**Hand-over note: visit to the rehabilitation clinics**

The customer runs a chain of rehabilitation clinics. It wants a powered wrist exoskeleton for the right arm, for patients who cannot yet move the wrist themselves after a stroke or fracture. The clinics own the devices, lend them out by the session and pay for their repairs. They will take 100 a year.

**What it must do**
- Move the wrist at least 25° into flexion, 30° into extension, 15° toward the little finger and 10° toward the thumb, also in combination.
- Lift a relaxed 0.5 kg hand, its centre 75 mm beyond the wrist, against 0.2 N m of joint stiffness. Give 0.4 N m sideways.
- Never drive the wrist with more than 1.2 N m.
- Have physical end stops, set for each patient in steps of 20° or less, that survive a 2.5 N m push at the wrist.
- Not creep more than 3 mm along the skin. Wrist centres differ by a few millimetres between patients.

**What it must fit**
- Forearm behind the wrist: about 55 wide and 44 mm thick. Palm: about 80 by 36 mm. Fingers stay free.
- At most 300 g on the arm, nothing more than 100 mm from the arm's centre line, and nothing more than 120 mm behind the wrist.
- The forearm lies on a padded rest at the table's edge. Patients also lift and turn the arm, and the supply cable must not drag on it.
- The clinics' controller, with stop button, gives 6 V and 18 W. Its cable has supply, ground and one half-duplex serial data line, in a three-pole JST XH plug.

**Running it**
- Indoor use, several patients a day. Whatever touches skin must come off for washing or replacement.
- The clinics' technician should change a failed drive with hand tools within an hour.
- Build cost: at most 450 dollars, without the controller.

The designer's answer:

**What the wrist asks for**

1. **Loads.** The hand needs 0.5 × 9.81 × 0.075 = 0.37 N m, and with stiffness 0.57 N m. It bears on a hand shell about 38 mm beyond the wrist, so that is 15 N. For the push on the stops I size at 3 N m, a fifth over the brief: 79 N at the hand. In full flexion this acts up to 85 mm from the forearm mounting, which sees 6.7 N m.

**Turning about a point inside the arm**

2. **A linkage with a remote centre.** Hinges on the wrist's own axes would make one drive carry the other, and fit one wrist only. A curved rail of 50 mm radius needs 48 mm of arc for 55°, plus its carriage, and the gap between the shells is 28 mm. I choose a double parallelogram of 25 mm bars. Its hand link turns with the first rocker about a point two bar lengths from the pivot.

3. **Two modules side by side.** One stands on the back of the cuff for flexion, one on the ulnar side for deviation. Both servos stay on the forearm. Each module swivels on its cuff post to follow the other axis.

4. **A slide under the dorsal hand link.** The dorsal centre lies 50.5 − 50 × sin 55° = 9.5 mm above the arm's centre line, about 9.8 above the wrist's axis. Bars of 30.8 mm would lower it to the centre line, but leave only about 1 mm between the fixed bar's inner end and the cuff's front rim. So the hand swivel slides along the link. It needs 9.8 × sin 38° = 6.0 mm in extension and 9.8 × sin 30° = 4.9 mm in flexion, and has 7.5 and 5.5.

5. **Enough freedoms.** Two drives and four plain swivels make a closed loop of six hinges, which in space has no freedom left. The slide adds one, a ball at the ulnar hand swivel two, and a block that swings 24° and 26° under the ulnar link one more. Two freedoms serve the drives. The wearer's wrist sets the other two, and with them the centres of motion.

**Getting torque to the rocker**

6. **Servo.** A brushless motor with a strain-wave reducer costs several hundred dollars, and two would break the cost aim. I buy serial-bus servos of 55 g: 0.55 N m rated, 1.1 peak, 275:1 metal gears, position sensor and driver inside. Two draw 2 × 6 × 1.5 = 18 W.

7. **Crank and coupler.** A servo directly on the rocker's pivot would reach 11.75 mm toward the arm, into the base swivel's boss, which starts at 8.3. So it lies behind, and a 14.5 mm crank and a cranked coupler drive the rocker. The dorsal ratio is 16.1 / 14.0 = 1.15 with the wrist straight, and 1.14 to 1.3 over the stroke. Lifting the hand takes 0.57 / 1.14 = 0.50 N m at the crank. With friction I expect about 0.6: over the rating for part of a stroke, well under the peak.

8. **Limits.** The flexion servo is limited to 0.7 N m, which gives at most 0.7 × 1.31 = 0.92 N m at the rocker. At full extension the slide shortens the linkage's lever on the hand from 38 to 32 mm, so a limit of 0.8 N m, or 1.05 at the rocker, would give 1.05 × 38 / 32 = 1.25 at the wrist. Deviation is set to 0.5 N m at the wrist. With no limit stored, a stall gives about 1.7 in extension and 2 in deviation. So the controller writes both limits at each start, and again after the stop button, which cuts the servos' power, and reads them back before either servo may drive.

**Stops that move with the patient**

9. A 3 mm dowel in each rocker, 10.6 mm from its pivot, meets two screw heads. At 3 N m that is 283 N, and about 13% more in full flexion. The screws stand in a row of tapped holes in a 3 mm stainless plate, about 15° apart. The plate slides out of the carrier for setting.

**Bars, pins and posts**

10. **Upper bars.** In full flexion the push bends them with about 2.2 N m at the middle hole, or 53 MPa at 6.4 mm width. Sintered PA12 breaks at about 48, so they are aluminium 6061-T6, as are rockers, couplers, cranks and the dorsal hand link.

11. **Lower bars.** They see about 1.8 N m, 50 MPa in a straight bar. They lie behind the upper ones and can swell, so an 8 mm eye at the middle hole brings the nominal stress to 28 MPa. Even so, nylon bars would be close to their strength, and a break would free the wrist past its range. So they are aluminium 6061-T6 too, 8 g more in all, and their pins and thrust lands are greased. The short bars, carriers and ulnar block are PA12, in which stainless pins run without bushes.

12. **Post pins.** On the 4.95 mm dorsal journal, 6.7 N m makes 563 MPa. Stainless 303 yields at 400, so this pin is 420, bought quenched and tempered to 600. The ulnar pin is 303.

13. **Shells.** Walls are 2.5 mm, swelling to 4.1 between and under the cuff's posts. Lined plates under the straps spread their pull. Liners are self-adhesive foam; straps close by hook and loop.

**Leads that leave the arm free**

14. A junction box lies on the table, tied to the supply cable. From it a light three-core lead, about 0.7 m long, runs to each servo, tied at the cuff and at the carrier. Each has a resettable fuse on the box's board against a short; the fuses are not drawn.

**Making, at 100 a year**

- Eleven nylon shapes: sintered PA12, with running bores and seats reamed. Moulds at some 5,000 dollars each, over 300 devices, would add about 183 dollars a device.
- Aluminium links: milled, pivot holes reamed, anodised.
- Pins, spindle, ball stud, sleeve and bronze bushes: turned, some then milled.
- Stop plates: laser-cut, drilled, tapped. Liners: cut from foam sheet.
- Bought: servos, screws, dowels, E-clips, insert, connectors, straps, ties.

**Assembly**

1. Press in bushes, post pins and stop dowels. Grease the spindle, slide it into the dorsal hand link and press in its dowel.
2. Close the bronze seats round the ball, slide the sleeve over, set it in the ulnar block, and pin the block to its link.
3. Screw each servo into its carrier.
4. Stand the pivot pins in a nest, grease the journals of those in the lower bars, lay the lower pieces over them, grease the lower bars' lands and press on the upper ones.
5. Fit crank, coupler and stop plate, with grease on the coupler's two pins where they run in crank and rocker.
6. Screw the ulnar module's stud into the hand shell. Clip both modules to the cuff and secure the dorsal spindle from inside the hand shell.
7. Plug in and tie the leads; add liners, plates and straps.
8. Calibrate the servos' sensors against the stops, with no wearer.

To change a servo, take its module off, drive out the coupler's pin through its punch hole, and undo the crank screw and three servo screws.

**Check against the brief**

- Range: met by calculation, with 30° flexion, 38° extension, 20° ulnar and 15° radial; at least 16° ulnar in full flexion or extension.
- Lifting the hand: to be tested, with the servo's heating. With the hand level in full flexion, the slide lengthens the lever to 38 + 4.9 = 43 mm, so the crank needs 0.57 × 43 / 38 / 1.14 = 0.57 N m, or about 0.68 with friction. That is just under the 0.7 N m limit, on a guessed friction. If the test needs more, the controller must raise the limit in flexion only, where the wrist gets less of it.
- 0.4 N m sideways: set to 0.5; friction to be tested.
- 1.2 N m at most: not yet shown. With the slide at its end and the lever of about 38 mm, the most is 0.7 × 1.31 × 38 / 30.5 = 1.14, or 1.17 if the lever is only the 35 mm to the hand swivel. The servo limits its current, not its torque, so this must still be measured at the wrist; if it is over, the limit must fall toward extension. Deviation is set to 0.5.
- Stops: steps of 15° and 15.35°, met. Strength missed until the cuff wall and strap laps are larger and one pivot pin is stronger, and then to be proof-loaded: at 3 N m the dorsal post pin is at 563 of 600 MPa, the pivot pin beside the dorsal stop is at about its yield of 400, the cuff wall is close to nylon's strength, the forearm strap's closure has little in hand, and the mouth of the dorsal bush's seat may yield locally. A break would free the wrist past its range, so the cuff wall and strap laps must grow, by an amount to be worked out. That pivot pin must be of 420 too, and the load on the seat's mouth has to be calculated. The ulnar laps already end at the forearm plate's loops, which must move toward the thumb.
- Creep: none calculated for a wrist centred as assumed; to be tested on people. An axis 5 mm lower runs out of slide by about 2 mm. The foam also takes about 2 mm square to the hand.
- Mass: not yet shown, with about 283 g summed over the pieces, and more with the thicker cuff wall; to be weighed.
- Room: met. The ulnar linkage reaches 52.4 + 50 − 17.7 + 3.2 = 88 mm from the centre line, and a lead's loop 102 mm behind the wrist.
- Arm sizes and free fingers: met; shells and straps are drawn round a forearm of about 55 by 44 mm and a palm of about 80 by 36, and the hand shell ends 55 mm beyond the wrist.
- Arm rest: met only if cuff and hand lie past its end with 45 mm to spare, since the ulnar servo and its lead reach so far behind the cuff and dip below the forearm in full extension. The clinics must be asked whether their rests allow it.
- Supply: met, 18 W at 6 V, XH socket. There is no brake, so the hand sinks when power is cut. It may go 15° past the patient's range before a stop catches it, so this must be timed with a 0.5 kg dummy; if it outruns the drive, the stop screws must go into the holes inside the patient's range, which costs up to 15° of stroke at each end. That would leave 15° of flexion and 23° of extension, short of the brief, so the plates' holes would have to move.
- Free arm movement: the long leads provide it; to be tried.
- Washing: met; liners peel off and straps unthread.
- Several patients a day: life not shown; the nylon bores and the servos' gears need an endurance run.
- Drive change within an hour: to be tested.
- Cost: not costed, so the 450 dollars is open until all pieces and the assembly are priced, before release. Bought servos, mould-free nylon, and shared bars, pins and bushes serve it.

The model below doesn't have the thicker cuff wall, the longer strap laps, the moved loops or the stronger pivot pin yet. All of them hold up its release, and so do the load on the bush's seat, the torque at the wrist, the timing of the sinking hand and the cost, which are all open.

design.py (build123d, millimetres) builds the pieces and their assembly, and ends with product, the parts list, where each made piece names the folder of its shop programs. Its other words: bodies: what moves as one, the first standing still; joins: how the copies of a body hold; joints: a tree, each at 0 in the pose drawn; stops: copies that meet at the end of a range; loops: pins that close a linkage; cables: drawn only; order: each copy with the way it comes from, and how far; show: about six seconds of the product at work; stands: false if it is held, hung or bolted down; mounted: what a wall, door or bench holds; beside: lies by the product; yearly: how many are made in a year; spec: the ratings, loads, sizes and flows of such a product; drives: what moves each axis; tools: tool points with their payload. Part 1 of 3:

FILE: design.py
"""Wrist rehabilitation exoskeleton for the right arm: two shells, and two servo-driven remote-centre linkages between them.

x runs toward the fingers, y toward the thumb. Each linkage is drawn in a frame of its own: the origin on the
rocker's pivot in the face of the upper bars, x along the arm, r away from the arm, z along the pivots.
"""

import math
from dataclasses import dataclass
from functools import cache
from itertools import accumulate

from build123d import *


# ---- the arm's centre line
ARM_Z = 38  # above the table
HAND_POST_X = 71.2  # the cuff posts stand at x = 0
WRIST_X = 36

# ---- bars
PITCH = 25
BAR_W = 6.4
BAR_T = 6.7
LAND_D, LAND_T = 6, 0.3  # a thrust land at each pivot of the lower layer parts the two layers
LAYER = BAR_T + LAND_T
EYE_D, EYE_BLEND = 8, 12  # the lower bar is bent most at its middle hole, and swells there, behind the upper bar
PIN_HOLE = 2  # a punch drives the pin out through it
LEAD_IN, EDGE_BREAK = 0.3, 0.2

# ---- pivot pins: the head and journal lie in the lower piece, the knurled tip is pressed into the upper
JOURNAL_HOLE = 3.5
HEAD_POCKET_D, HEAD_POCKET_DEPTH = 4.8, 1.4
TIP_HOLE, TIP_HOLE_DEPTH = 3, 5.2
TIP_DRILL, TIP_DRILL_DEPTH = 2.8, 5.7
PIN_HEAD_D, PIN_HEAD_T = 4.4, 1
PIN_JOURNAL_D = JOURNAL_HOLE - 0.06
PIN_TIP_D, PIN_TIP_L = TIP_HOLE + 0.06, 5.3
PIVOT_GRIP = BAR_T - HEAD_POCKET_DEPTH
END_PLAY = 0.3

# ---- serial-bus servo, about its shaft
SERVO_L, SERVO_W, SERVO_H = 41, 23.5, 29
SERVO_REAR = 13.4  # from the shaft to the elbow end
SERVO_FRONT = SERVO_L - SERVO_REAR
SERVO_TOP = -5.4
SERVO_BOTTOM = SERVO_TOP - SERVO_H
SERVO_CHAMFER = 3.5
RECESS_D, RECESS_DEPTH, RECESS_SHIFT = 13.4, 2.6, 1.2
RING_BORE, RING_DEPTH = 12, 1.4  # the output bearing's ring is a step in the recess
SHAFT_D, SHAFT_DEPTH = 8, 6
SPLINE_TEETH, SPLINE_TIP, SPLINE_ROOT, SPLINE_L = 25, 5.9, 5.3, 3.3  # 25T servo spline
SERVO_SCREW_D, SERVO_SCREW_L, SERVO_TAP_DEPTH = 2.5, 8, 6.5
SERVO_SCREW_X, SERVO_SCREW_Y = (-8, 8), 6  # tapped holes in each side, and in the wrist end
SERVO_SOCKETS = ((-5, -28), (5, -11.5))  # two bus sockets in the elbow end, at y and z

# ---- crank
CRANK_R = 14.5
CRANK_T = 2
CRANK_CORNER = (12.2, 10.6)
CRANK_TAIL, CRANK_TAIL_R, CRANK_TAIL_ANGLE = 5.6, 4.8, 44
CRANK_HEAD = 18
CRANK_ARM_T, CRANK_ARM_BLEND = 3.5, 2.5
HUB_D, HUB_H = 9, 7.5
HUB_WEB = 3.7  # the shaft's end bears here
HUB_POCKET_D, HUB_POCKET_DEPTH = 5.8, 1.8
SPLINE_PLAY = 0.04  # the anodising takes half of it
HUB_SCREW_L, HUB_SCREW_HOLE, HUB_LEAD_IN = 6, 2.7, 0.5
TRIM_HOLE_D, TRIM_HOLE_R, TRIM_HOLE_ANGLES = 1.1, (7.4, 9.5), (45, 135)

# ---- milled links
COUPLER_BOSS_D = 6.2
CORNER_R, DEEP_CORNER_R = 1.5, 2  # inside corners

# ---- hard stops: a dowel in an ear of each rocker meets the heads of two screws, which are set for the wearer in a row of holes of a steel plate.
# The plate lies in a seat of the carrier, and slides out of it, away from the arm, to be set. They are made for 3 N m at the wrist
STOP_R = 10.6  # from the rocker's pivot
STOP_PIN_D, STOP_PIN_L, STOP_PIN_GAP = 3, 6, 0.25  # ISO 2338; its end stays clear of the plate
STOP_HOLE, STOP_EAR_W, STOP_EAR_T = STOP_PIN_D - 0.02, 5.2, 4
STOP_SCREW_D, STOP_SCREW_L, STOP_HEAD_D, STOP_HEAD_T = 2, 3, 3.8, 2  # ISO 4762
STOP_MEET = math.degrees(2 * math.asin((STOP_PIN_D + STOP_HEAD_D) / 4 / STOP_R))  # between dowel and screw, when they touch
STOP_TOP, STOP_PLATE_T = -LAYER - STOP_HEAD_T, 3
LEDGE_BOTTOM = -16.4  # the seat's underside; the key for the servo's end screw passes below it
STOP_RIM, STOP_HUB_R, STOP_FLANK, STOP_PLAY = 1.8, 4.8, 2.7, 0.15
STOP_FIX_R, STOP_FIX_ANGLES = 6.9, (88, 134)  # two screws from below
STOP_RELIEF_W, STOP_RELIEF = 2.6, 0.8  # in the seat, under the screws' tips
HORN_TIP_X, HORN_KNEE = 6.8, (8.6, 3)  # the seat's wall before the plate's flank; the lower bar just passes it

# ---- carrier
FRAME_TOP, FRAME_BOTTOM = -15.6, -22.7
FRAME_MID = (FRAME_TOP + FRAME_BOTTOM) / 2
FRAME_PLAY, FRAME_WALL = 0.3, 0.8
CHEEK_T, CHEEK_TOP, CHEEK_BOTTOM = 2.6, -12.5, -28  # the frame's wall toward the arm
GUSSET_TIP = 1.6  # the wall that the servo's wrist end is screwed to
CHEEK_HOLE, CHEEK_SINK = 2.7, 5.6  # for ISO 10642 M2.5
END_HOLE, END_POCKET_D = 3.1, 5.2  # for ISO 7380 M2.5
WEB_RIB = 7
BOSS_D = 11.5
BOSS_HOLE = 3.7
BLEND_R = 2.5

# ---- swivels: a stainless journal runs in a knurled, flanged bronze bush
BUSH_SEAT, BUSH_BORE, BUSH_L = 7, 5, 10.6  # all three alike, so it stands out of the shorter ulnar boss
BUSH_D = BUSH_SEAT + 0.08
BUSH_FLANGE_D, BUSH_FLANGE_T = 9, 0.6
SPINDLE_D = BUSH_BORE - 0.05
SPINDLE_SEAT = 6
SPINDLE_SHANK_D = SPINDLE_SEAT + 0.06
# on the cuff, a knurled pin is pressed through the whole post from inside, up to its head; the bush is in the carrier, under an E-clip
POST_HEAD_D, POST_HEAD_T, POST_POCKET_D = 7, 0.6, 7.3
CLIP_D, CLIP_T, CLIP_GROOVE_D, CLIP_GROOVE_W, CLIP_LAND = 7, 0.6, 3.2, 0.65, 1  # DIN 6799 3.2
CLIP_Z, CLIP_ROOM = BUSH_L + END_PLAY, CLIP_D + 0.8
# on the hand, a spindle hangs from the block by its head; the bush is in the post, and a screw from inside the shell keeps the spindle there
SPINDLE_FOOT = 0.5  # the head's foot, which bears on the bush's flange, stands so far out of the block
SPINDLE_L = SPINDLE_FOOT + BUSH_L + END_PLAY
SPINDLE_THREAD, SPINDLE_THREAD_L, SPINDLE_DRILL_DEPTH = 3, 5.5, 7
KEEPER_L, KEEPER_HEAD_D, KEEPER_HEAD_T = 4, 7, 0.9
KEY_HOLE = 8  # in the liner: the screw comes out through it

# ---- the dorsal linkage turns about a point above the wrist's axis, so the spindle's head is a T that slides along the hand, in a greased slot under the block.
# The shell stays where it is on the hand, and the wearer's wrist sets the centre that it turns about
SLIDE_RANGE = (-7.5, 5.5)  # toward the elbow, in extension, and toward the fingers, in flexion
TRACK_W, TRACK_H, TRACK_NECK, TRACK_LIP = 7.5, 3.5, 4.5, 1.5  # the slot is open in the block's front, where the blackened head lies flush
SLIDE_PLAY, SLIDE_RELIEF, SLIDE_LEAD_IN = 0.06, 0.2, 0.5  # a side: at the faces that run, before anodising, and at the head's free edges
SLIDE_TAIL = 8.5  # from the spindle's axis to the head's rear end
HEEL_L, HEEL_H = SLIDE_TAIL - SLIDE_RANGE[0], 6.2  # a low heel carries the slot on behind the boss, and stays clear of the lower bar
HEEL_CHAMFER, HEEL_CHAMFER_END = 2.5, -7.6
# a dowel in the head runs in a groove of the slot's roof, from its rear end to the wall of the block's hole. Grease and a punch go in through that hole
SLIDE_PIN_D, SLIDE_PIN_L, SLIDE_PIN_OUT = 2.5, 5, 1.2  # ISO 2338, and how far it reaches into the groove
SLIDE_PIN_HOLE, SLIDE_PIN_X = SLIDE_PIN_D - 0.02, (BOSS_HOLE - SLIDE_PIN_D) / 2 - SLIDE_RANGE[1]
GROOVE_W, GROOVE_TOP = 3, TRACK_H + SLIDE_PIN_OUT + SLIDE_RELIEF
GROOVE_END = SLIDE_PIN_X + SLIDE_RANGE[0] + (GROOVE_W - SLIDE_PIN_D) / 2  # the centre of its round end

# ---- the ulnar hand swivel is a ball in two half seats, which a sleeve holds in the block; the block swings on a pin under its link.
# So the ball floats toward the arm and away from it, and the wearer's wrist sets the centre that the hand turns about
FLOAT_PIN, FLOAT_RANGE = 14, (-24, 26)  # along the link from its inner pin; degrees toward the arm and away from it
STUB_R, ROOF_R, ROOF_T, SEAM = 6.5, 9.5, 1.5, 0.3  # a roof on the link covers the room that the block swings in, and only a seam parts the two
TONGUE_INSET = 1.5  # behind the block's outer face
SEAT_BALL_D, SEAT_MOUTH, SEAT_D = 5, 4.4, 6.56
SEAT_BACK, SEAT_FRONT = 2.2, 1.2  # from the ball's centre toward the block's floor, and toward the hand
LIP_D, LIP_T = 5.8, 0.4
SLEEVE_SEAT, SLEEVE_L = 8, SEAT_BACK + SEAT_FRONT + LIP_T
SLEEVE_D, SLEEVE_BORE = SLEEVE_SEAT + 0.08, SEAT_D + 0.04
BALL_D, BALL_NECK_D = SEAT_BALL_D - 0.06, 2.3
BALL_RISE, BALL_CROWN = 6.1, 1.5  # from the collar's seat to the ball's centre, and on to its flat top
BALL_COLLAR_D, BALL_COLLAR_T, BALL_NECK_FLARE = 5.5, 0.6, 0.4
BALL_THREAD_L, BALL_RELIEF_D, BALL_RELIEF_L = 5, 2.3, 1
BALL_KEY, BALL_KEY_DEPTH, BALL_PILOT_DEPTH = 2, 1.8, 2.2
BALL_WELL_D, BALL_WELL_DEPTH, BALL_POST_CONE = 6.2, 1.5, 1.3  # round the collar. The post ends in a cone short of the block, to let it tilt
BLOCK_CHAMFER = 0.4
INSERT_D, INSERT_L, INSERT_THREAD = 4, 5, 3  # heat-set, M3

# ---- shells
WALL = 2.5
CUFF_POST_D, HAND_POST_D = 9.5, 11
POST_FLARE, POST_FILLET, BALL_POST_FILLET = 5, 3, 0.5  # the cuff's ulnar post is blended, to bear a stall
RIM_R, RIM_BREAK = 1, 0.4  # every rim is rounded: toward the skin, and outside
SLOT_L, SLOT_W = 11, 1.4
STRAP_W, STRAP_T = 10, 0.7
STRAP_LAPS = (34, 33)  # each end closes on the strap by hook and loop: thumb side, ulnar side
LINER_T, LINER_OVER = 1.5, 0.5  # a liner covers every rim, and stands past the front and the rear one
NOTCH_PAST = 1  # a liner is notched for each strap, to so far past its slot
SKIN = WALL + LINER_T
PALM_STRAP_LIFTS = ((0.12, 1.5), (0.21, 3.5))  # on its way to the palm plate: the share of the girth, and the height over the skin
LOOP_W, LOOP_GAP, LOOP_T, LOOP_AT = 4, 1.3, 1.4, 0.64  # on the plates, for the straps

# ---- leads, and the bridges that they are tied to
LEAD_D = 1.3  # flat, three cores, as wide as a bridge
BRIDGE_L, BRIDGE_W, BRIDGE_H = 5.6, 4, 2.6
TUNNEL_W, TUNNEL_H = 3, 1.3
TIE_W, TIE_T, TIE_HEAD = 2.5, 1, 3.6
CHEEK_BRIDGE_Z = -24.5  # the dorsal lead's, level with the servo's shaft
TAB_AT, TAB_TOP, TAB_W, TAB_T, TAB_ROOT = -22, -16.5, 6, 2.4, 2  # the ulnar lead's, on a tab behind the servo, low enough for the plug to pass
EAR_X, EAR_L, EAR_ROOT, EAR_HEAD, EAR_W, EAR_T = -18, 4.5, 2, 2, 8, 2.4  # at the cuff's thumb-side edge, for both leads
CUFF_BRIDGE_AT = 64  # round the cuff from its ulnar edge: the ulnar lead crosses the back of the arm
COIL_X, COIL_Y, COIL_R, COIL_RISE = (-88, -54), 50, 13, 1.5  # each lead is about 0.7 m long, and its slack lies coiled on the table

# ---- junction box and its board, in line between the tether and the leads. It is not worn: it stays on the table while the arm moves
BOX_AT = (-137, COIL_Y, 0)
BOX_WALL, BOX_PLAY, BOX_R = 1.4, 0.3, 3
BOARD_L, BOARD_W, BOARD_T, BOARD_R = 27, 23, 1.2, 1
BOARD_Z = 3.8
BOX_L, BOX_W = (side + 2 * (BOX_PLAY + BOX_WALL) for side in (BOARD_L, BOARD_W))
BOX_H = BOARD_Z + BOARD_T + 6.6
LID_T, LID_GAP = 1.4, 0.2
LID_SCREWS = [(-9.5, -8.6), (-9.5, 8.6)]
LID_SCREW_D, LID_SCREW_L, LID_SCREW_HOLE, LID_SCREW_PILOT = 2.2, 9.5, 2.5, 1.7
LID_SCREW_Z = 2  # the heads lie in the box's floor
LID_POST_D = 5.2
LEAD_SOCKET_Y = (-5, 5)
TAIL_L, TAIL_W, TAIL_T = 12, 18, 2.4  # one at each end carries the bridges


@dataclass(frozen=True)
class Socket:
    """A side-entry, three-pole JST header: its mouth at the origin, its body toward -x."""

    width: float
    depth: float
    height: float
    pitch: float
    pins_at: float
    hole: float


XH = Socket(width=9.9, depth=11.5, height=6.1, pitch=2.5, pins_at=9.2, hole=0.95)  # JST S3B-XH-A
PH = Socket(width=7.9, depth=7.6, height=4.8, pitch=2, pins_at=6.25, hole=0.75)  # JST S3B-PH-K
SOCKET_WALL = 0.6
PLUG_W, PLUG_H = PH.width - 2 * SOCKET_WALL, PH.height - 2 * SOCKET_WALL
PLUG_L, PLUG_IN = 6.9, 4.8  # JST PHR-3
PLUG_GRIP, KEY_W = 0.04, 2
SOCKETS = {"J1": (XH, Location((-BOARD_L / 2, 0, BOARD_T), (0, 0, 180)))} | {f"J{n}": (PH, Location((BOARD_L / 2, y, BOARD_T))) for n, y in enumerate(LEAD_SOCKET_Y, 2)}


def polar(length, angle):
    return Vector(length * math.cos(math.radians(angle)), length * math.sin(math.radians(angle)))


@dataclass(frozen=True)
class Linkage:
    """One drive module. The carrier's bar AB and the rocker AC start two parallelograms, ABDC and DEGF,
    so that the hand link FG turns with the rocker about the point 2 x AB, inside the wrist.
    A float at the hand swivel takes up that point's distance from the wrist's axis."""

    name: str
    side: int  # r along +y or -y of its frame
    pivot: tuple  # A, from the arm's centre line
    normal: tuple
    base_angle: float
    rocker_angle: float
    lug: tuple  # the coupler's pin, along and across the rocker
    lug_root: float
    shaft: tuple
    crank_angle: float
    coupler_t: float
    coupler_mouth: float  # the hole over the crank pin
    boss_r: tuple  # the base swivel's boss, from the arm outward
    web_r: float
    block_r: tuple  # the hand block, from the arm outward
    block_z: float  # the hand swivel's axis
    swing: tuple  # the rocker's, with the stops in their outermost holes
    stop_lead: float  # the dowel, in degrees ahead of the rocker
    stop_step: float  # degrees from hole to hole
    post_seat: float  # from the cuff post's end to the head of its pin
    socket: tuple  # the one of the servo's that takes the lead

    @property
    def plane(self):
        return Plane(Vector(self.pivot) + Vector(0, 0, ARM_Z), x_dir=(1, 0, 0), z_dir=self.normal)

    @property
    def boss_x(self):
        return -self.pivot[0]

    @property
    def block_x(self):
        return HAND_POST_X - self.pivot[0]

    @property
    def outward(self):
        return self.plane.y_dir * self.side

    @property
    def pins(self):
        ab, ac = polar(PITCH, self.base_angle), polar(PITCH, self.rocker_angle)
        return {
            "A": Vector(), "B": ab, "C": ac, "D": ab + ac, "E": ab + 2 * ac, "F": 2 * ab + ac, "G": 2 * ab + 2 * ac,
            "P": polar(self.lug[0], self.rocker_angle) + polar(self.lug[1], self.rocker_angle + 90),
            "Q": Vector(self.shaft) + polar(CRANK_R, self.crank_angle),
            "S": Vector(self.shaft),
            "H": 2 * ab + ac + polar(FLOAT_PIN, self.rocker_angle),
        }

    def local(self, x, r, z=0):
        return Vector(x, self.side * r, z)

    def point(self, x, r, z=0):
        return self.plane.from_local_coords(self.local(x, r, z))

    def at(self, pin, z=0, angle=0):
        p = self.pins[pin]
        return Location(self.plane) * Location(self.local(p.X, p.Y, z), (0, 0, self.side * angle))

    def facing(self, x, r, z, way=1):
        """A place whose z axis points away from the arm, or toward it."""
        return Location(Plane(self.point(x, r, z), x_dir=(1, 0, 0), z_dir=self.outward * way))

    def crank_turn(self, rocker_turn):
        """How far the crank turns for a turn of the rocker."""
        p, q, s = (self.pins[k] for k in "PQS")
        reach = p.rotate(Axis.Z, rocker_turn) - s
        corner = math.acos((CRANK_R**2 + reach.length**2 - (q - p).length ** 2) / (2 * CRANK_R * reach.length))
        return round(math.degrees(math.atan2(reach.Y, reach.X) + corner) - self.crank_angle, 1)

    @property
    def cuff_post(self):
        """Its end, on which the bush's flange bears."""
        return self.facing(self.boss_x, self.boss_r[0] - BUSH_FLANGE_T, -LAYER)

    @property
    def hand_swivel(self):
        return self.facing(self.block_x, self.block_r[0], self.block_z)

    @property
    def cheek_r(self):
        return self.shaft[1] - SERVO_W / 2 - CHEEK_T

    @property
    def end_screw(self):
        """Under the head of the screw in the servo's wrist end: x, r and z."""
        return self.shaft[0] + SERVO_FRONT + CHEEK_T, self.shaft[1] + SERVO_SCREW_Y, FRAME_MID

    @property
    def stop_pin(self):
        """Along and across the rocker."""
        return polar(STOP_R, self.stop_lead)

    @property
    def stop_angles(self):
        first = self.rocker_angle + self.swing[0] + self.stop_lead - STOP_MEET
        return [first + k * self.stop_step for k in range(round((self.swing[1] - self.swing[0] + 2 * STOP_MEET) / self.stop_step) + 1)]

    @property
    def stop_holes(self):
        return [polar(STOP_R, angle) for angle in self.stop_angles]


DORSAL = Linkage("Dorsal", 1, (7, -7, 50.5), (0, -1, 0), base_angle=-55, rocker_angle=53, lug=(15.5, 7.8), lug_root=14.5,
                 shaft=(-40.2, -6.1), crank_angle=86, coupler_t=4.5, coupler_mouth=PIN_HOLE,
                 boss_r=(-18.3, -8.3), web_r=-16.5, block_r=(-18.4, -10.2), block_z=-11,
                 swing=(-30, 38), stop_lead=67, stop_step=15, post_seat=11.1, socket=SERVO_SOCKETS[0])
ULNAR = Linkage("Ulnar", -1, (5.3, -52.4, 7), (0, 0, 1), base_angle=-45, rocker_angle=60, lug=(13.4, 8.1), lug_root=11.5,
                shaft=(-39.3, -5.6), crank_angle=90, coupler_t=6.1, coupler_mouth=3.4,
                boss_r=(-16.9, -8.3), web_r=-16.9, block_r=(-9.3, -0.7), block_z=-LAYER,
                swing=(-24, 31), stop_lead=47, stop_step=15.35, post_seat=8.6, socket=SERVO_SOCKETS[1])
LINKAGES = (DORSAL, ULNAR)
FLIP = Rot(180, 0, 0)
STOP_FIXINGS = [polar(STOP_FIX_R, angle) for angle in STOP_FIX_ANGLES]
CARRIER_BRIDGES = {DORSAL: DORSAL.facing(DORSAL.shaft[0], DORSAL.cheek_r, CHEEK_BRIDGE_Z, -1), ULNAR: ULNAR.at("S") * Pos(TAB_AT, ULNAR.socket[0], TAB_TOP)}
SLEEVE_PLACE = ULNAR.hand_swivel * Pos(0, 0, SLEEVE_L)
BALL_PLACE = SLEEVE_PLACE * Pos(0, 0, -SEAT_BACK)
BALL_POST = BALL_PLACE * Pos(0, 0, -BALL_RISE)
HAND_BUSH = DORSAL.hand_swivel * Pos(0, 0, -SPINDLE_FOOT)
HAND_POST = HAND_BUSH * Pos(0, 0, -BUSH_FLANGE_T)
BOX_PLACE = Location(BOX_AT)
BOARD_PLACE = BOX_PLACE * Pos(0, 0, BOARD_Z)
BRIDGE_X = BOX_L / 2 + TAIL_L - BRIDGE_L / 2
LEAD_BRIDGES = [Location((BRIDGE_X, y, TAIL_T), (0, 0, 0 if y < 0 else 180)) for y in LEAD_SOCKET_Y]
TETHER_BRIDGE = Pos(-BRIDGE_X, 0, TAIL_T)


@dataclass(frozen=True)
class Shell:
    """A shell runs straight from its rear to its front section. Sections are (y, z) from the ulnar edge over to the thumb side;
    a belly carries the wearer's skin on round the underside."""

    x: tuple
    sections: tuple
    bellies: tuple = ()
    slots: tuple = ()
    radial_slot: tuple = ()  # from the edge to the slot's middle, at the rear and at the front
    ulnar_slot: float = 3
    swell: tuple = (0, 0, 1, 2, 3)  # a gentle swelling of the wall: its height, and where round the shell it starts, is full, leaves off and ends
    liner_t: float = LINER_T


CUFF = Shell(
    x=(-22.5, 22),
    sections=(((-27, -13), (-29.1, 0), (-24.8, 11), (-15, 18.8), (0, 22.6), (14.5, 20), (27.6, 13.5)),
              ((-25, -12), (-27, 0), (-24.6, 9.8), (-14.5, 18.7), (0, 21.9), (14.8, 18.6), (27.6, 13.5))),
    bellies=(((30, -2), (22, -18), (2, -25), (-14, -21.5)), ((30, 0), (22, -14), (2, -19.5), (-12, -17.5))),
    slots=(-8, 8),
    radial_slot=(3.2, 3.2),
    swell=(1.6, 3, 11, 60, 74),  # it carries both posts
)
HAND = Shell(
    x=(50, 91),
    sections=(((-28.4, -15.4), (-30.3, -1), (-25.3, 11.2), (-13.2, 17.7), (1, 20.5), (15, 20.7), (28.6, 17.8)),
              ((-36.8, -11.6), (-38.4, -1), (-33.1, 11), (-20, 18.3), (-4, 21.8), (14, 22.4), (31.4, 20.9))),
    bellies=(((33, 3), (27, -14), (3, -20), (-17, -19)), ((44, 2), (36, -13), (5, -17.5), (-22, -15.5))),
    slots=(62.5, 80),
    radial_slot=(2.6, 5.6),
)
# A lined plate under the two forearm straps spreads their pull over the underside of the arm. Its sections run from the thumb side
PLATE = Shell(
    x=(-21, 16),
    sections=(((34, -0.4), (30.6, -13.8), (21, -23.5), (8.7, -28.1), (-4.2, -28.7), (-17.1, -24.1)),
              ((33.9, -1.1), (29.6, -12.6), (20.3, -20.2), (9.4, -23.6), (-1.6, -24.2), (-12.9, -22.1))),
)
# A padded plate under the two palm straps spreads the pull that lifts the hand
PALM = Shell(
    x=(54, 88),
    sections=(((36.2, -12.3), (28, -20.5), (17.8, -23.8), (6, -25.3), (-6, -25.6), (-17.8, -24.3)),
              ((43.7, -12.5), (33, -20.4), (20.5, -23.2), (7, -23.6), (-7, -23.1), (-21.8, -21.4))),
    liner_t=3,
)
PLATE_UNDER = {CUFF: PLATE, HAND: PALM}

# ---- the fitting arm. Rows: x, y from and to, z from and to, and how full the section is (2 leaves it as it is). Fingers: x, y, z and radius at each station.
FOREARM_ROWS = [(-122, -43, 35, -38, 29, 2.6), (-96, -37.5, 35, -36, 27.5, 2.4), (-70, -32.5, 33.5, -33.5, 25, 2.25), (-45, -28.3, 31, -30, 21.3, 2.1)]
WRIST_ROWS = [(29, -23.8, 30, -19, 18.8, 2), (WRIST_X, -24.5, 30.5, -19, 18.5, 2)]
PALM_ROWS = [(100, -35, 39, -13, 19.5, 2), (110, -34, 37, -10.5, 19.5, 2), (118, -32, 35, -7.5, 17.5, 2), (125, -24, 31, -2, 11, 2)]
FINGERS = [
    [(90, -18, -1, 9), (106, -24.5, -1, 10.5), (117, -29.5, -1.5, 8.8), (128, -33.8, -2.5, 6.8), (140, -36, -5, 6.1), (151, -39, -10, 6.2), (161, -41.3, -14, 6.1), (168, -42.7, -17, 4.6)],
    [(96, -4, 4, 9), (116, -6, 7.5, 10.5), (134, -10, 4.5, 8.6), (147, -11, 4.5, 8.4), (157, -13.3, -1, 8), (169, -14.5, -4, 7.7), (179, -16.3, -10.5, 7.8), (187, -18, -15.5, 5.4)],
    [(96, 10, 5, 9), (115, 11, 9.5, 10.5), (135, 10, 5.5, 9.8), (151, 10, 3, 9.7), (166, 9, -0.5, 9.5), (181, 8, -2, 8), (191, 7, -8, 8.4), (198, 7, -12.5, 7.6)],
    [(95, 22, 4, 9), (113, 29, 9.5, 9.3), (132, 30, 6.5, 8.6), (150, 29.5, 3, 8.4), (161, 28.5, -5, 7.8), (175, 28, -10.5, 7.8), (185, 27.5, -17, 7.4), (191, 27.5, -20, 6.4)],
    [(80, 22, -2, 9), (99, 42, -2.5, 9.8), (114, 52, -4, 8), (126, 59, -4, 9.2), (134, 64.5, -2.5, 7.6)],
]
WRIST_CORE = (19, 25, 17)  # half-axes. The soft arm is one piece, drawn as two that overlap where it bends


# ================================================================ features that several pieces share


def bar_outline(*points, width=BAR_W):
    """Round-ended bars from point to point, as a sketch of their own."""
    with BuildSketch(mode=Mode.PRIVATE) as outline:
        for a, b in zip(points, points[1:]):
            SlotCenterPoint((a + b) / 2, b, width)
    return outline.sketch


def bore(place, diameter, depth, lead_in=0.0):
    """A flat-bottomed hole that runs from a place along its z axis, as a solid to cut away."""
    r = diameter / 2
    mouth = [(r + lead_in, 0), (r, lead_in)] if lead_in else [(r, 0)]
    return turned([(0, 0), *mouth, (r, depth), (0, depth)]).moved(place)


def turned(profile):
    """A solid of revolution about z, from (radius, z) points."""
    with BuildPart(mode=Mode.PRIVATE) as part:
        with BuildSketch(Plane.XZ):
            Polygon(*profile, align=None)
        revolve(axis=Axis.Z)
    return part.part


def press_hole(p, top=0):
    """For a pin's tip, which enters from below."""
    r, drill, small = TIP_HOLE / 2, TIP_DRILL / 2, PIN_HOLE / 2
    profile = [(0, 0), (r + LEAD_IN, 0), (r, LEAD_IN), (r, TIP_HOLE_DEPTH), (drill, TIP_HOLE_DEPTH), (drill, TIP_DRILL_DEPTH),
               (small, TIP_DRILL_DEPTH + 0.6 * (drill - small)), (small, BAR_T), (0, BAR_T)]
    return turned(profile).moved(Pos(p.X, p.Y, top - BAR_T))


def journal_hole(p, face=0):
    """For a pin's journal, down from the face that bears on the other piece, with the pocket for its head below."""
    r, pocket, end = JOURNAL_HOLE / 2, HEAD_POCKET_D / 2, LEDGE_BOTTOM + BAR_T
    return turned([(0, end), (pocket, end), (pocket, -PIVOT_GRIP), (r, -PIVOT_GRIP), (r, -EDGE_BREAK), (r + EDGE_BREAK, 0), (0, 0)]).moved(Pos(p.X, p.Y, face))


def land(p, top=0):
    return Solid.make_cylinder(LAND_D / 2, LAND_T, Plane((p.X, p.Y, top)))


def across(x, r, z):
    """A plane in a linkage's frame whose normal points away from the arm."""
    return Plane((x, r, z), x_dir=(1, 0, 0), z_dir=(0, 1, 0))


def on_line(a, b, r):
    """The point of the line from a to b at height r."""
    return a + (b - a) * ((r - a.Y) / (b.Y - a.Y))


def spline_points(play=0.0):
    step = 180 / SPLINE_TEETH
    return [polar((SPLINE_ROOT if k % 2 else SPLINE_TIP) / 2 + play, 90 + k * step) for k in range(2 * SPLINE_TEETH)]


def tie_bridge(place):
    """It stands on a place; the lead lies on it along x, and the tie passes through it along y."""
    with BuildPart(mode=Mode.PRIVATE) as part:
        Box(BRIDGE_L, BRIDGE_W, BRIDGE_H, align=(Align.CENTER, Align.CENTER, Align.MIN))
        Box(TUNNEL_W, BRIDGE_W, TUNNEL_H, align=(Align.CENTER, Align.CENTER, Align.MIN), mode=Mode.SUBTRACT)
    return part.part.moved(place)


def hex_socket(z, flats, depth):
    """The key's socket, down from z."""
    with BuildPart(mode=Mode.PRIVATE) as part:
        with BuildSketch(Plane.XY.offset(z)):
            RegularPolygon(flats / 2, 6, major_radius=False)
        extrude(amount=-depth)
    return part.part


# ================================================================ linkages


def bar_pins(count):
    return [Vector(k * PITCH, 0) for k in range(count)]


def make_upper_bar():
    points = bar_pins(3)
    with BuildPart() as bar:
        extrude(bar_outline(points[0], points[-1]), amount=BAR_T, dir=(0, 0, -1))
        add([press_hole(p) for p in points], mode=Mode.SUBTRACT)
    return bar.part


def running_bar(points):
    with BuildPart() as bar:
        with BuildSketch() as outline:
            add(bar_outline(points[0], points[-1]))
            for middle in points[1:-1]:
                with Locations(middle):
                    Circle(EYE_D / 2)
                fillet(outline.vertices().filter_by(lambda v: abs(v.Y) > 1).sort_by_distance(middle)[:4], EYE_BLEND)
        extrude(amount=-BAR_T)
        add([land(p) for p in points])
        add([journal_hole(p, LAND_T) for p in points], mode=Mode.SUBTRACT)
    return bar.part


def make_lower_bar():
    return running_bar(bar_pins(3))


def make_short_bar():
    return running_bar(bar_pins(2))


def rocker_outline(m):
    """Along x, from the pivot on the carrier."""
    with BuildSketch(mode=Mode.PRIVATE) as outline:
        add([bar_outline(Vector(), Vector(PITCH, 0)), bar_outline(Vector(m.lug_root, 0), Vector(m.lug))])
    return outline.sketch


def ear_outline(m):
    """The rocker's underside, with the ear for the stop pin between its pivot and its lug."""
    with BuildSketch(mode=Mode.PRIVATE) as outline:
        add([rocker_outline(m), bar_outline(Vector(), m.stop_pin, Vector(m.lug), width=STOP_EAR_W)])
        Polygon((0, 0), (m.lug_root, 0), m.lug, m.stop_pin, align=None)
    return outline.sketch


def rocker(m):
    with BuildPart() as part:
        with BuildSketch() as outline:
            add(rocker_outline(m))
            fillet(outline.vertices().sort_by_distance((m.lug_root, BAR_W / 2))[:2], CORNER_R)
        extrude(amount=-BAR_T)
        extrude(ear_outline(m).moved(Pos(0, 0, -BAR_T)), amount=STOP_EAR_T, dir=(0, 0, 1))
        add([press_hole(Vector()), press_hole(Vector(PITCH, 0)), journal_hole(Vector(m.lug))], mode=Mode.SUBTRACT)
        add(bore(Pos(m.stop_pin.X, m.stop_pin.Y, -BAR_T), STOP_HOLE, BAR_T, LEAD_IN), mode=Mode.SUBTRACT)
        if m.side < 0:
            mirror(about=Plane.XZ, mode=Mode.REPLACE)
    return part.part


def make_dorsal_rocker():
    return rocker(DORSAL)


def make_ulnar_rocker():
    return rocker(ULNAR)


def coupler_line(m):
    """Cranked, so that it passes the servo's shaft."""
    p, q = m.pins["P"], m.pins["Q"]
    return p, Vector(q.X, p.Y), q


def coupler(m):
    p, knee, q = coupler_line(m)
    with BuildPart() as part:
        with BuildSketch() as outline:
            add(bar_outline(p, knee, q))
            fillet(outline.vertices().sort_by_distance(knee + Vector(BAR_W, -BAR_W) / 2)[0], CORNER_R)
        extrude(amount=-m.coupler_t)
        with Locations(p, q):
            Cylinder(COUPLER_BOSS_D / 2, BAR_T, align=(Align.CENTER, Align.CENTER, Align.MAX))
        add([press_hole(p), press_hole(q)], mode=Mode.SUBTRACT)
        with Locations(q):
            Hole(m.coupler_mouth / 2, BAR_T - TIP_HOLE_DEPTH)
        if m.side < 0:
            mirror(about=Plane.XZ, mode=Mode.REPLACE)
    return part.part


def make_dorsal_coupler():
    return coupler(DORSAL)


def make_ulnar_coupler():
    return coupler(ULNAR)


def stop_row(m, radius=STOP_R):
    return Edge.make_circle(radius, start_angle=m.stop_angles[0], end_angle=m.stop_angles[-1])


def stop_room(m, play=0.0):
    """What the seat leaves free: it is open away from the arm, and reaches round the hub of the rocker's pivot."""
    first, *_, last = m.stop_holes
    flank, front, back, far = STOP_FLANK + play, first.Y - STOP_RIM - play, last.Y - STOP_RIM - play, 2 * STOP_R
    with BuildSketch(mode=Mode.PRIVATE) as room:
        Polygon((flank, back), (flank, front), (far, front), (far, far), (-far, far), (-far, back), align=None)
        add(bar_outline(Vector(), Vector(0, -STOP_R), width=2 * (STOP_HUB_R - play)), mode=Mode.SUBTRACT)
    return room.sketch


def stop_outline(m):
    first, *_, last = holes = m.stop_holes
    with BuildSketch(mode=Mode.PRIVATE) as outline:
        SlotArc(stop_row(m), 2 * STOP_RIM)
        Polygon((first.X, -STOP_R), *holes, (last.X, -STOP_R), align=None)
        add(stop_room(m), mode=Mode.INTERSECT)
    return outline.sketch


def stop_plate(m):
    with BuildPart() as plate:
        extrude(stop_outline(m), amount=STOP_PLATE_T, dir=(0, 0, -1))
        with Locations(*m.stop_holes):
            Hole(STOP_SCREW_D / 2)
        with Locations(*STOP_FIXINGS):
            Hole(SERVO_SCREW_D / 2)
        if m.side < 0:
            mirror(about=Plane.XZ, mode=Mode.REPLACE)
    return plate.part


def make_dorsal_stop_plate():
    return stop_plate(DORSAL)


def make_ulnar_stop_plate():
    return stop_plate(ULNAR)

def carrier(m):
    """The fixed bar, the base swivel's boss, the stop plate's seat and the servo's frame in one."""
    a, b, s = (m.pins[k] for k in "ABS")
    inner, outer = m.boss_r
    radius = BOSS_D / 2
    middle = (s.X + SERVO_L / 2 - SERVO_REAR - FRAME_PLAY / 2, s.Y + FRAME_PLAY / 2)
    room = (SERVO_L + FRAME_PLAY, SERVO_W + FRAME_PLAY)
    end, rim = s.X + SERVO_FRONT, middle[1] + room[1] / 2 + FRAME_WALL
    rear, front = end - room[0] - FRAME_WALL, m.boss_x + radius
    with BuildPart() as part:
        # the bar, and its web to the boss
        extrude(bar_outline(a, b).moved(Pos(0, 0, -LAYER)), amount=BAR_T, dir=(0, 0, -1))
        with BuildSketch(Plane.XY.offset(-LAYER)):
            Polygon((m.boss_x, outer), (m.boss_x, inner), (0, inner), on_line(a, b, m.web_r), on_line(a, b, outer), align=None)
        extrude(amount=-BAR_T)
        # the boss, blended into the web, on a block that reaches the frame, and a rib under the web
        with BuildSketch(across(m.boss_x, inner, -LAYER)) as boss:
            Circle(radius)
            Polygon((-radius, 0), (radius + BLEND_R, 0), (radius + BLEND_R, BAR_T), (radius, BAR_T), (radius, -FRAME_BOTTOM - LAYER), (-radius, -FRAME_BOTTOM - LAYER), align=None)
            fillet(boss.vertices().sort_by_distance((radius, 0))[0], BLEND_R - 0.5)
        extrude(amount=outer - inner)
        with BuildSketch(across(front, inner + 1, -LAYER - BAR_T)):
            Polygon((0, 0), (WEB_RIB, 0), (0, WEB_RIB), align=None)
        extrude(amount=outer - inner - 1)
        # the frame, with a gusset at the wrist end and a thick cheek toward the arm
        with BuildSketch(Plane.XY.offset(FRAME_TOP)):
            with Locations(middle):
                Rectangle(room[0] + 2 * FRAME_WALL, room[1] + 2 * FRAME_WALL)
        extrude(amount=FRAME_BOTTOM - FRAME_TOP)
        with BuildSketch(Plane.XY.offset(FRAME_BOTTOM)):
            Polygon((end, inner), (front, inner), (front, outer), (end + GUSSET_TIP, rim), (end, rim), align=None)
        extrude(amount=FRAME_TOP - FRAME_BOTTOM)
        with BuildSketch(Plane.XY.offset(FRAME_TOP)):
            Polygon((end, inner), (front, inner), (front, outer), (end, m.end_screw[1]), align=None)
        extrude(amount=-LAYER - BAR_T - FRAME_TOP)
        with BuildSketch(across(0, m.cheek_r, 0)):
            Polygon((rear, -FRAME_TOP), (rear + 4, -CHEEK_TOP), (front, -CHEEK_TOP), (front, -FRAME_BOTTOM), (end - 4, -CHEEK_BOTTOM), (rear + 6, -CHEEK_BOTTOM), (rear, -FRAME_BOTTOM), align=None)
        extrude(amount=CHEEK_T)
        with BuildSketch(Plane.XY.offset(CHEEK_TOP)):
            Polygon((end, m.cheek_r), (front, m.cheek_r), (front, inner + 1), (end, inner + 1), align=None)
        extrude(amount=FRAME_BOTTOM - CHEEK_TOP)
        # the stop plate's seat: a ledge, a horn before it, and a buttress from the boss, which leaves room for the E-clip
        first, *_, last = m.stop_holes
        top = first.Y - STOP_RIM - STOP_PLAY
        with BuildSketch(Plane.XY.offset(STOP_TOP)):
            Circle(STOP_HUB_R)
            SlotArc(stop_row(m, STOP_FIX_R), 2 * (STOP_R - STOP_FIX_R))
            Polygon((end, outer), on_line(a, b, outer), HORN_KNEE, (HORN_TIP_X, top), (0, top), (0, last.Y), (end, last.Y), align=None)
        extrude(amount=LEDGE_BOTTOM - STOP_TOP)
        extrude(stop_room(m, STOP_PLAY).moved(Pos(0, 0, STOP_TOP)), amount=STOP_PLATE_T, dir=(0, 0, -1), mode=Mode.SUBTRACT)
        with BuildSketch(Plane.XY.offset(STOP_TOP - STOP_PLATE_T)):
            SlotArc(stop_row(m), STOP_RELIEF_W)
        extrude(amount=-STOP_RELIEF, mode=Mode.SUBTRACT)
        add(bore(Location(across(m.boss_x, outer, -LAYER)), CLIP_ROOM, inner + CLIP_Z + CLIP_GROOVE_W + CLIP_LAND - outer), mode=Mode.SUBTRACT)
        with BuildSketch():
            with Locations(middle):
                Rectangle(*room)
        extrude(amount=SERVO_BOTTOM, mode=Mode.SUBTRACT)
        # thrust lands and holes
        add([land(a, -LAYER), land(b, -LAYER)])
        add([journal_hole(a, -BAR_T), journal_hole(b, -BAR_T)], mode=Mode.SUBTRACT)
        add(bore(Location(across(m.boss_x, inner, -LAYER)), BUSH_SEAT, BUSH_L, LEAD_IN), mode=Mode.SUBTRACT)
        for x in SERVO_SCREW_X:
            add(bore(Location(across(s.X + x, m.cheek_r, FRAME_MID)), CHEEK_HOLE, CHEEK_T, (CHEEK_SINK - CHEEK_HOLE) / 2), mode=Mode.SUBTRACT)
        add([bore(Location(m.end_screw, (0, -90, 0)), END_HOLE, CHEEK_T), bore(Location(m.end_screw, (0, 90, 0)), END_POCKET_D, front - end)], mode=Mode.SUBTRACT)
        add([bore(Pos(p.X, p.Y, LEDGE_BOTTOM), CHEEK_HOLE, STOP_TOP - LEDGE_BOTTOM) for p in STOP_FIXINGS], mode=Mode.SUBTRACT)
        if m is ULNAR:
            # a tab for the lead, on a thicker stretch of the frame's rear wall
            tip, r = s.X + TAB_AT - BRIDGE_L / 2, s.Y - m.socket[0]
            with BuildSketch(across(0, r - TAB_W / 2, 0)):
                Polygon((rear, -TAB_TOP), (tip, -TAB_TOP), (tip, TAB_T - TAB_TOP), (rear, -FRAME_BOTTOM), align=None)
            extrude(amount=TAB_W)
            with BuildSketch(Plane.XY.offset(FRAME_TOP)):
                Polygon((rear, m.cheek_r), (rear, rim), (rear - TAB_ROOT, r + TAB_W / 2), (rear - TAB_ROOT, r - TAB_W / 2), align=None)
            extrude(amount=FRAME_BOTTOM - FRAME_TOP)
            mirror(about=Plane.XZ, mode=Mode.REPLACE)
        add(tie_bridge(m.at("A").inverse() * CARRIER_BRIDGES[m]))
    return part.part


def make_dorsal_carrier():
    return carrier(DORSAL)


def make_ulnar_carrier():
    return carrier(ULNAR)


def block_outline(m):
    """From the last bar's centre line to the hand swivel."""
    f, g = m.pins["F"], m.pins["G"]
    inner, outer = m.block_r
    end = m.block_x + BOSS_D / 2
    with BuildSketch(mode=Mode.PRIVATE) as outline:
        Polygon(on_line(f, g, inner), (end, inner), (end, outer), on_line(f, g, outer), align=None)
    return outline.sketch


def hand_link_outline(m):
    """The last bar and the hand swivel's block in one."""
    with BuildSketch(mode=Mode.PRIVATE) as outline:
        add([bar_outline(m.pins["F"], m.pins["G"]), block_outline(m)])
    return outline.sketch


def nose(m):
    """The block's boss round the hand swivel."""
    inner, outer = m.block_r
    radius = BOSS_D / 2
    with BuildPart(mode=Mode.PRIVATE) as part:
        with BuildSketch(across(m.block_x, inner, 0)) as section:
            with Locations((0, -m.block_z)):
                Circle(radius)
            Rectangle(BOSS_D, -m.block_z, align=(Align.CENTER, Align.MIN))
            if -m.block_z - BAR_T > BLEND_R:
                with Locations((-radius, 0)):
                    Rectangle(BLEND_R + 0.5, BAR_T, align=(Align.MAX, Align.MIN))
                fillet(section.vertices().sort_by_distance((-radius, BAR_T))[0], BLEND_R)
        extrude(amount=outer - inner)
    return part.part


def block_hole(m, profile):
    """Through the block, from its face toward the arm."""
    return turned(profile).moved(Location(across(m.block_x, m.block_r[0], m.block_z)))


def tee(neck, width, foot, lip, top):
    """A T across the hand swivel's slide: its neck stands on the foot, and its head lies between lip and top."""
    with BuildSketch(mode=Mode.PRIVATE) as section:
        for across_slide, bottom in ((neck, foot), (width, lip)):
            with Locations((0, bottom)):
                Rectangle(across_slide, top - bottom, align=(Align.CENTER, Align.MIN))
    return section.sketch


def heel():
    """Behind the dorsal block's boss, about the hand swivel. The chamfer on its free edge runs out in a cone."""
    radius, edge = BOSS_D / 2, HEEL_H - HEEL_CHAMFER
    with BuildPart(mode=Mode.PRIVATE) as part:
        with Locations((0, radius)):
            Box(HEEL_L, radius - DORSAL.block_z - BAR_T, HEEL_H, align=(Align.MAX, Align.MAX, Align.MIN))
        with BuildSketch(Plane.YZ.offset(HEEL_CHAMFER_END)):
            Polygon((radius, edge), (radius, HEEL_H), (radius - HEEL_CHAMFER, HEEL_H), align=None)
        extrude(amount=-HEEL_L, mode=Mode.SUBTRACT)
        with Locations((HEEL_CHAMFER_END, radius + SLIDE_LEAD_IN, edge - SLIDE_LEAD_IN)):
            Cone(0, HEEL_H, HEEL_H, align=(Align.CENTER, Align.CENTER, Align.MIN), mode=Mode.SUBTRACT)
    return part.part


def track(height):
    """The slot for the spindle's head, the groove for its dowel and the block's hole, about the hand swivel, as a solid to cut away."""
    with BuildPart(mode=Mode.PRIVATE) as part:
        with BuildSketch(Plane.YZ.offset(-HEEL_L)):
            add(tee(TRACK_NECK, TRACK_W, 0, TRACK_LIP, TRACK_H))
        extrude(amount=HEEL_L + BOSS_D)
        with BuildSketch():
            SlotCenterPoint((GROOVE_END / 2, 0), (0, 0), GROOVE_W)
        extrude(amount=GROOVE_TOP)
        Cylinder(BOSS_HOLE / 2, height, align=(Align.CENTER, Align.CENTER, Align.MIN))
    return part.part


def make_dorsal_hand_link():
    m = DORSAL
    f, g = m.pins["F"], m.pins["G"]
    inner, outer = m.block_r
    swivel = Location(across(m.block_x, inner, m.block_z))
    with BuildPart() as link:
        with BuildSketch() as outline:
            add(hand_link_outline(m))
            fillet([outline.vertices().sort_by_distance(on_line(f, g, edge) + Vector(BAR_W / 2, 0))[0] for edge in m.block_r], DEEP_CORNER_R)
        extrude(amount=-BAR_T)
        add(nose(m))
        add(heel().moved(swivel))
        add([press_hole(f), press_hole(g), track(outer - inner).moved(swivel)], mode=Mode.SUBTRACT)
    return link.part


def make_ulnar_hand_link():
    """The last bar, with a stub and a roof over the block's pin, whose hole is blind."""
    m = ULNAR
    f, g, h = (m.pins[k] for k in "FGH")
    with BuildPart() as link:
        extrude(bar_outline(f, g), amount=BAR_T, dir=(0, 0, -1))
        for radius, depth in ((STUB_R, BAR_T), (ROOF_R, ROOF_T)):
            with BuildSketch():
                with Locations(h):
                    Circle(radius)
                add(block_outline(m), mode=Mode.INTERSECT)
            extrude(amount=-depth)
        add([press_hole(f), press_hole(g), bore(Pos(h.X, h.Y, -BAR_T), TIP_HOLE, TIP_DRILL_DEPTH, LEAD_IN)], mode=Mode.SUBTRACT)
        mirror(about=Plane.XZ, mode=Mode.REPLACE)
    return link.part


def make_ulnar_hand_block():
    """Its tongue runs on the pin under the link. Its two shoulders meet the link's flank at the ends of the float."""
    m = ULNAR
    f, g, h = (m.pins[k] for k in "FGH")
    inner, outer = m.block_r
    r, small, end = SLEEVE_SEAT / 2, BOSS_HOLE / 2, outer - inner
    with BuildPart() as block:
        extrude(block_outline(m), amount=LAYER, dir=(0, 0, -1))
        with BuildSketch(Plane.XY.offset(-LAYER)):
            with Locations(h):
                Circle(BAR_W / 2)
            Polygon(h + polar(BAR_W / 2, 220), (h.X + BAR_W / 2, inner), (m.block_x, inner), (m.block_x, outer - TONGUE_INSET),
                    (m.block_x - BOSS_D / 2, outer - TONGUE_INSET), h + polar(BAR_W / 2, 45), align=None)
        extrude(amount=-BOSS_D / 2)
        add(nose(m))
        # room for the link
        with BuildSketch():
            with Locations(h):
                Circle(STUB_R + SEAM)
                for turn in (0, *FLOAT_RANGE):
                    Rectangle(2 * PITCH, BAR_W, rotation=m.rocker_angle - turn)
        extrude(amount=-LAYER, mode=Mode.SUBTRACT)
        with Locations(h):
            Hole(ROOF_R + SEAM, ROOF_T + SEAM)
        add(land(h, -LAYER))
        seat = block_hole(m, [(0, 0), (r + EDGE_BREAK, 0), (r, EDGE_BREAK), (r, SLEEVE_L), (small, SLEEVE_L), (small, end - BLOCK_CHAMFER), (small + BLOCK_CHAMFER, end), (0, end)])
        add([journal_hole(h, -BAR_T), seat], mode=Mode.SUBTRACT)
        mirror(about=Plane.XZ, mode=Mode.REPLACE)
    return block.part


def crank_outline():
    """A shield: two curved flanks, a round tail and a head that covers the pin."""
    cx, cy = CRANK_CORNER
    with BuildSketch(mode=Mode.PRIVATE) as outline:
        with BuildLine():
            tail = CenterArc((0, CRANK_TAIL_R - CRANK_TAIL), CRANK_TAIL_R, 270 - CRANK_TAIL_ANGLE, 2 * CRANK_TAIL_ANGLE)
            TangentArc(tail @ 1, (cx, cy), tangent=tail % 1)
            ThreePointArc((cx, cy), (0, CRANK_HEAD), (-cx, cy))
            TangentArc(tail @ 0, (-cx, cy), tangent=-(tail % 0))
        make_face()
    return outline.sketch


def crank_arm_outline():
    """The rib under the plate, from the hub out to the pin."""
    with BuildSketch(mode=Mode.PRIVATE) as outline:
        Circle(HUB_D / 2)
        add(bar_outline(Vector(), Vector(0, CRANK_R)))
        fillet(outline.vertices().filter_by(lambda v: 0 < v.Y < HUB_D / 2), CRANK_ARM_BLEND)
    return outline.sketch


TRIM_HOLES = [polar(r, angle) for r in TRIM_HOLE_R for angle in TRIM_HOLE_ANGLES]


def make_crank():
    with BuildPart() as crank:
        extrude(crank_outline(), amount=CRANK_T, dir=(0, 0, -1))
        extrude(crank_arm_outline(), amount=CRANK_ARM_T, dir=(0, 0, -1))
        Cylinder(HUB_D / 2, HUB_H, align=(Align.CENTER, Align.CENTER, Align.MAX))
        CounterBoreHole(HUB_SCREW_HOLE / 2, HUB_POCKET_D / 2, HUB_POCKET_DEPTH)
        with Locations((0, CRANK_R)):
            Hole(JOURNAL_HOLE / 2)
        with Locations(*TRIM_HOLES):
            Hole(TRIM_HOLE_D / 2)
        add(bore(Pos(0, 0, -HUB_H), SPLINE_ROOT, HUB_H - HUB_WEB, HUB_LEAD_IN), mode=Mode.SUBTRACT)
        with BuildSketch(Plane.XY.offset(-HUB_H)):
            Polygon(*spline_points(SPLINE_PLAY), align=None)
        extrude(amount=SPLINE_L, mode=Mode.SUBTRACT)
    return crank.part


def pin_profile(grip):
    """z = 0 is the face of the piece that it runs in. The cone between tip and journal seats in the lead-in of the other."""
    tip, journal, head = PIN_TIP_D / 2, PIN_JOURNAL_D / 2, PIN_HEAD_D / 2
    top, apex, neck = PIN_TIP_L, LEAD_IN + TIP_HOLE / 2, -grip - END_PLAY
    return [(0, top), (tip - 0.2, top), (tip, top - 0.5), (tip, apex - tip), (journal, apex - journal), (journal, neck), (head, neck), (head, neck - PIN_HEAD_T), (0, neck - PIN_HEAD_T)]


def make_pivot_pin():
    return turned(pin_profile(PIVOT_GRIP))


def make_crank_pin():
    return turned(pin_profile(CRANK_ARM_T))


# ================================================================ swivels


def slide_outline():
    """The spindle's head from above. Its front follows the block's; the corners at its rear lead it into the slot."""
    radius, half = BOSS_D / 2, TRACK_W / 2 - SLIDE_RELIEF
    with BuildSketch(mode=Mode.PRIVATE) as outline:
        Circle(radius)
        Polygon((-SLIDE_TAIL, -radius), (radius, -radius), (radius, 0), (0, radius), (-SLIDE_TAIL, radius), align=None)
        Rectangle(2 * SLIDE_TAIL, 2 * half, mode=Mode.INTERSECT)
        chamfer(outline.vertices().group_by(Axis.X)[0], SLIDE_LEAD_IN)
    return outline.sketch


def make_swivel_spindle():
    """z = 0 is the block's underside."""
    r, tapped, top = SPINDLE_D / 2, SPINDLE_THREAD / 2, TRACK_H - SLIDE_PLAY
    drill, floor = tapped - 0.25, SPINDLE_DRILL_DEPTH - SPINDLE_L
    with BuildPart() as spindle:
        with BuildSketch(Plane.YZ):
            add(tee(TRACK_NECK - 2 * SLIDE_PLAY, TRACK_W, -SPINDLE_FOOT, TRACK_LIP + SLIDE_PLAY, top))
        extrude(amount=SLIDE_TAIL, both=True)
        extrude(slide_outline(), amount=TRACK_H, both=True, mode=Mode.INTERSECT)
        chamfer(spindle.edges().filter_by(Axis.Y).group_by(Axis.X)[0].sort_by(Axis.Z)[-1], SLIDE_LEAD_IN)
        add(turned([(0, -SPINDLE_FOOT), (r, -SPINDLE_FOOT), (r, LEAD_IN - SPINDLE_L), (r - LEAD_IN, -SPINDLE_L),
                    (tapped, -SPINDLE_L), (tapped, SPINDLE_THREAD_L - SPINDLE_L), (drill, SPINDLE_THREAD_L - SPINDLE_L), (drill, floor), (0, floor + 0.36 * drill)]))
        add(bore(Pos(SLIDE_PIN_X, 0, -SPINDLE_FOOT), SLIDE_PIN_HOLE, SLIDE_PIN_L, EDGE_BREAK), mode=Mode.SUBTRACT)
    return spindle.part


def post_pin(m):
    """z = 0 is the shoulder, level with the post's end."""
    head, shank, r, groove = POST_HEAD_D / 2, SPINDLE_SHANK_D / 2, SPINDLE_D / 2, CLIP_GROOVE_D / 2
    foot, rim = -m.post_seat - POST_HEAD_T, CLIP_Z + CLIP_GROOVE_W
    return turned([(0, foot), (head, foot), (head, -m.post_seat), (shank, -m.post_seat), (shank, -0.5), (shank - 0.2, 0), (r, 0),
                   (r, CLIP_Z), (groove, CLIP_Z), (groove, rim), (r, rim), (r, rim + CLIP_LAND - 0.5), (r - 0.5, rim + CLIP_LAND), (0, rim + CLIP_LAND)])


def make_dorsal_post_pin():
    return post_pin(DORSAL)


def make_ulnar_post_pin():
    return post_pin(ULNAR)


def make_swivel_bush():
    """z = 0 is the flange's thrust face."""
    r, outer, flange = BUSH_BORE / 2, BUSH_D / 2, BUSH_FLANGE_D / 2
    return turned([(r, 0), (flange, 0), (flange, -BUSH_FLANGE_T), (outer, -BUSH_FLANGE_T), (outer, 0.5 - BUSH_L), (outer - 0.15, -BUSH_L), (r, -BUSH_L)])


def make_ball_stud():
    """About the ball's centre. It is tightened with a hexagon key through the hole in the hand block."""
    neck, collar, screw_r, relief = BALL_NECK_D / 2, BALL_COLLAR_D / 2, INSERT_THREAD / 2, BALL_RELIEF_D / 2
    rim, groove_end, tip = BALL_COLLAR_T - BALL_RISE, -BALL_RISE - BALL_RELIEF_L, -BALL_RISE - BALL_THREAD_L
    with BuildPart() as stud:
        Sphere(BALL_D / 2)
        split(bisect_by=Plane.XY.offset(BALL_CROWN), keep=Keep.BOTTOM)
        add(turned([(0, 0), (neck, 0), (neck, rim + BALL_NECK_FLARE), (neck + BALL_NECK_FLARE, rim), (collar, rim), (collar, -BALL_RISE), (relief, -BALL_RISE), (relief, groove_end),
                    (screw_r, groove_end), (screw_r, tip + 0.4), (screw_r - 0.4, tip), (0, tip)]))
        with Locations((0, 0, BALL_CROWN)):
            Hole(BALL_KEY / 2 - 0.025, BALL_PILOT_DEPTH)
        add(hex_socket(BALL_CROWN, BALL_KEY, BALL_KEY_DEPTH), mode=Mode.SUBTRACT)
    return stud.part


def make_ball_seat():
    """Half a ring, about the ball's centre. Two close round the ball, and the sleeve keeps them shut."""
    mouth, outer = SEAT_MOUTH / 2, SEAT_D / 2
    with BuildPart() as seat:
        add(turned([(mouth, -SEAT_FRONT), (outer, -SEAT_FRONT), (outer, SEAT_BACK - EDGE_BREAK), (outer - EDGE_BREAK, SEAT_BACK), (mouth, SEAT_BACK)]))
        split(bisect_by=Plane.XZ, keep=Keep.TOP)
        Sphere(SEAT_BALL_D / 2, mode=Mode.SUBTRACT)
    return seat.part


def make_ball_sleeve():
    """z = 0 is the open end, which is pressed onto the block's floor. The lip at the other keeps the seats in."""
    outer, r, lip = SLEEVE_D / 2, SLEEVE_BORE / 2, LIP_D / 2
    return turned([(r + EDGE_BREAK, 0), (outer - 0.15, 0), (outer, -0.5), (outer, -SLEEVE_L), (lip, -SLEEVE_L), (lip, LIP_T - SLEEVE_L), (r, LIP_T - SLEEVE_L), (r, -EDGE_BREAK)])


# ================================================================ shells


@cache
def rims(shell):
    return [Edge.make_spline([Vector(x, y, z + ARM_Z) for y, z in section]) for x, section in zip(shell.x, shell.sections)]


def share(shell, x):
    return (x - shell.x[0]) / (shell.x[1] - shell.x[0])


def girth(shell, x):
    rear, front = rims(shell)
    return rear.length + (front.length - rear.length) * share(shell, x)


def spot(shell, x, along, depth=0.0):
    """The point that lies "along" from the ulnar edge (past either edge too) and "depth" under the outer face."""
    length, f = girth(shell, x), share(shell, x)
    u = min(max(along / length, 0), 1)
    rear, front = rims(shell)
    way = (rear.tangent_at(u) * (1 - f) + front.tangent_at(u) * f).normalized()
    return rear.position_at(u) * (1 - f) + front.position_at(u) * f + way * (along - u * length) + Vector(0, way.Z, -way.Y) * depth


def arch(shell, x, depth, ends=0.0, count=13):
    span = girth(shell, x) - 2 * ends
    return [spot(shell, x, ends + span * k / (count - 1), depth) for k in range(count)]


def swelling(shell, x, along):
    """How much thicker the wall is here. It fades out toward both rims."""
    height, start, full, off, end = shell.swell
    f, t = share(shell, x), max(min((along - start) / (full - start), (end - along) / (end - off), 1), 0)
    return height * 4 * f * (1 - f) * t * t * (3 - 2 * t)


def ribbon(outer, inner):
    """The face between two smooth lines."""
    return Face(Wire([Edge.make_spline(outer), Edge.make_line(outer[-1], inner[-1]), Edge.make_spline(inner[::-1]), Edge.make_line(inner[0], outer[0])]))


def skin(shell, xs, depths, ends=0.0):
    """A layer that follows the shell between two stations and two depths."""
    with BuildPart(mode=Mode.PRIVATE) as part:
        loft([ribbon(*(arch(shell, x, depth, ends) for depth in depths)) for x in xs], ruled=True)
    return part.part
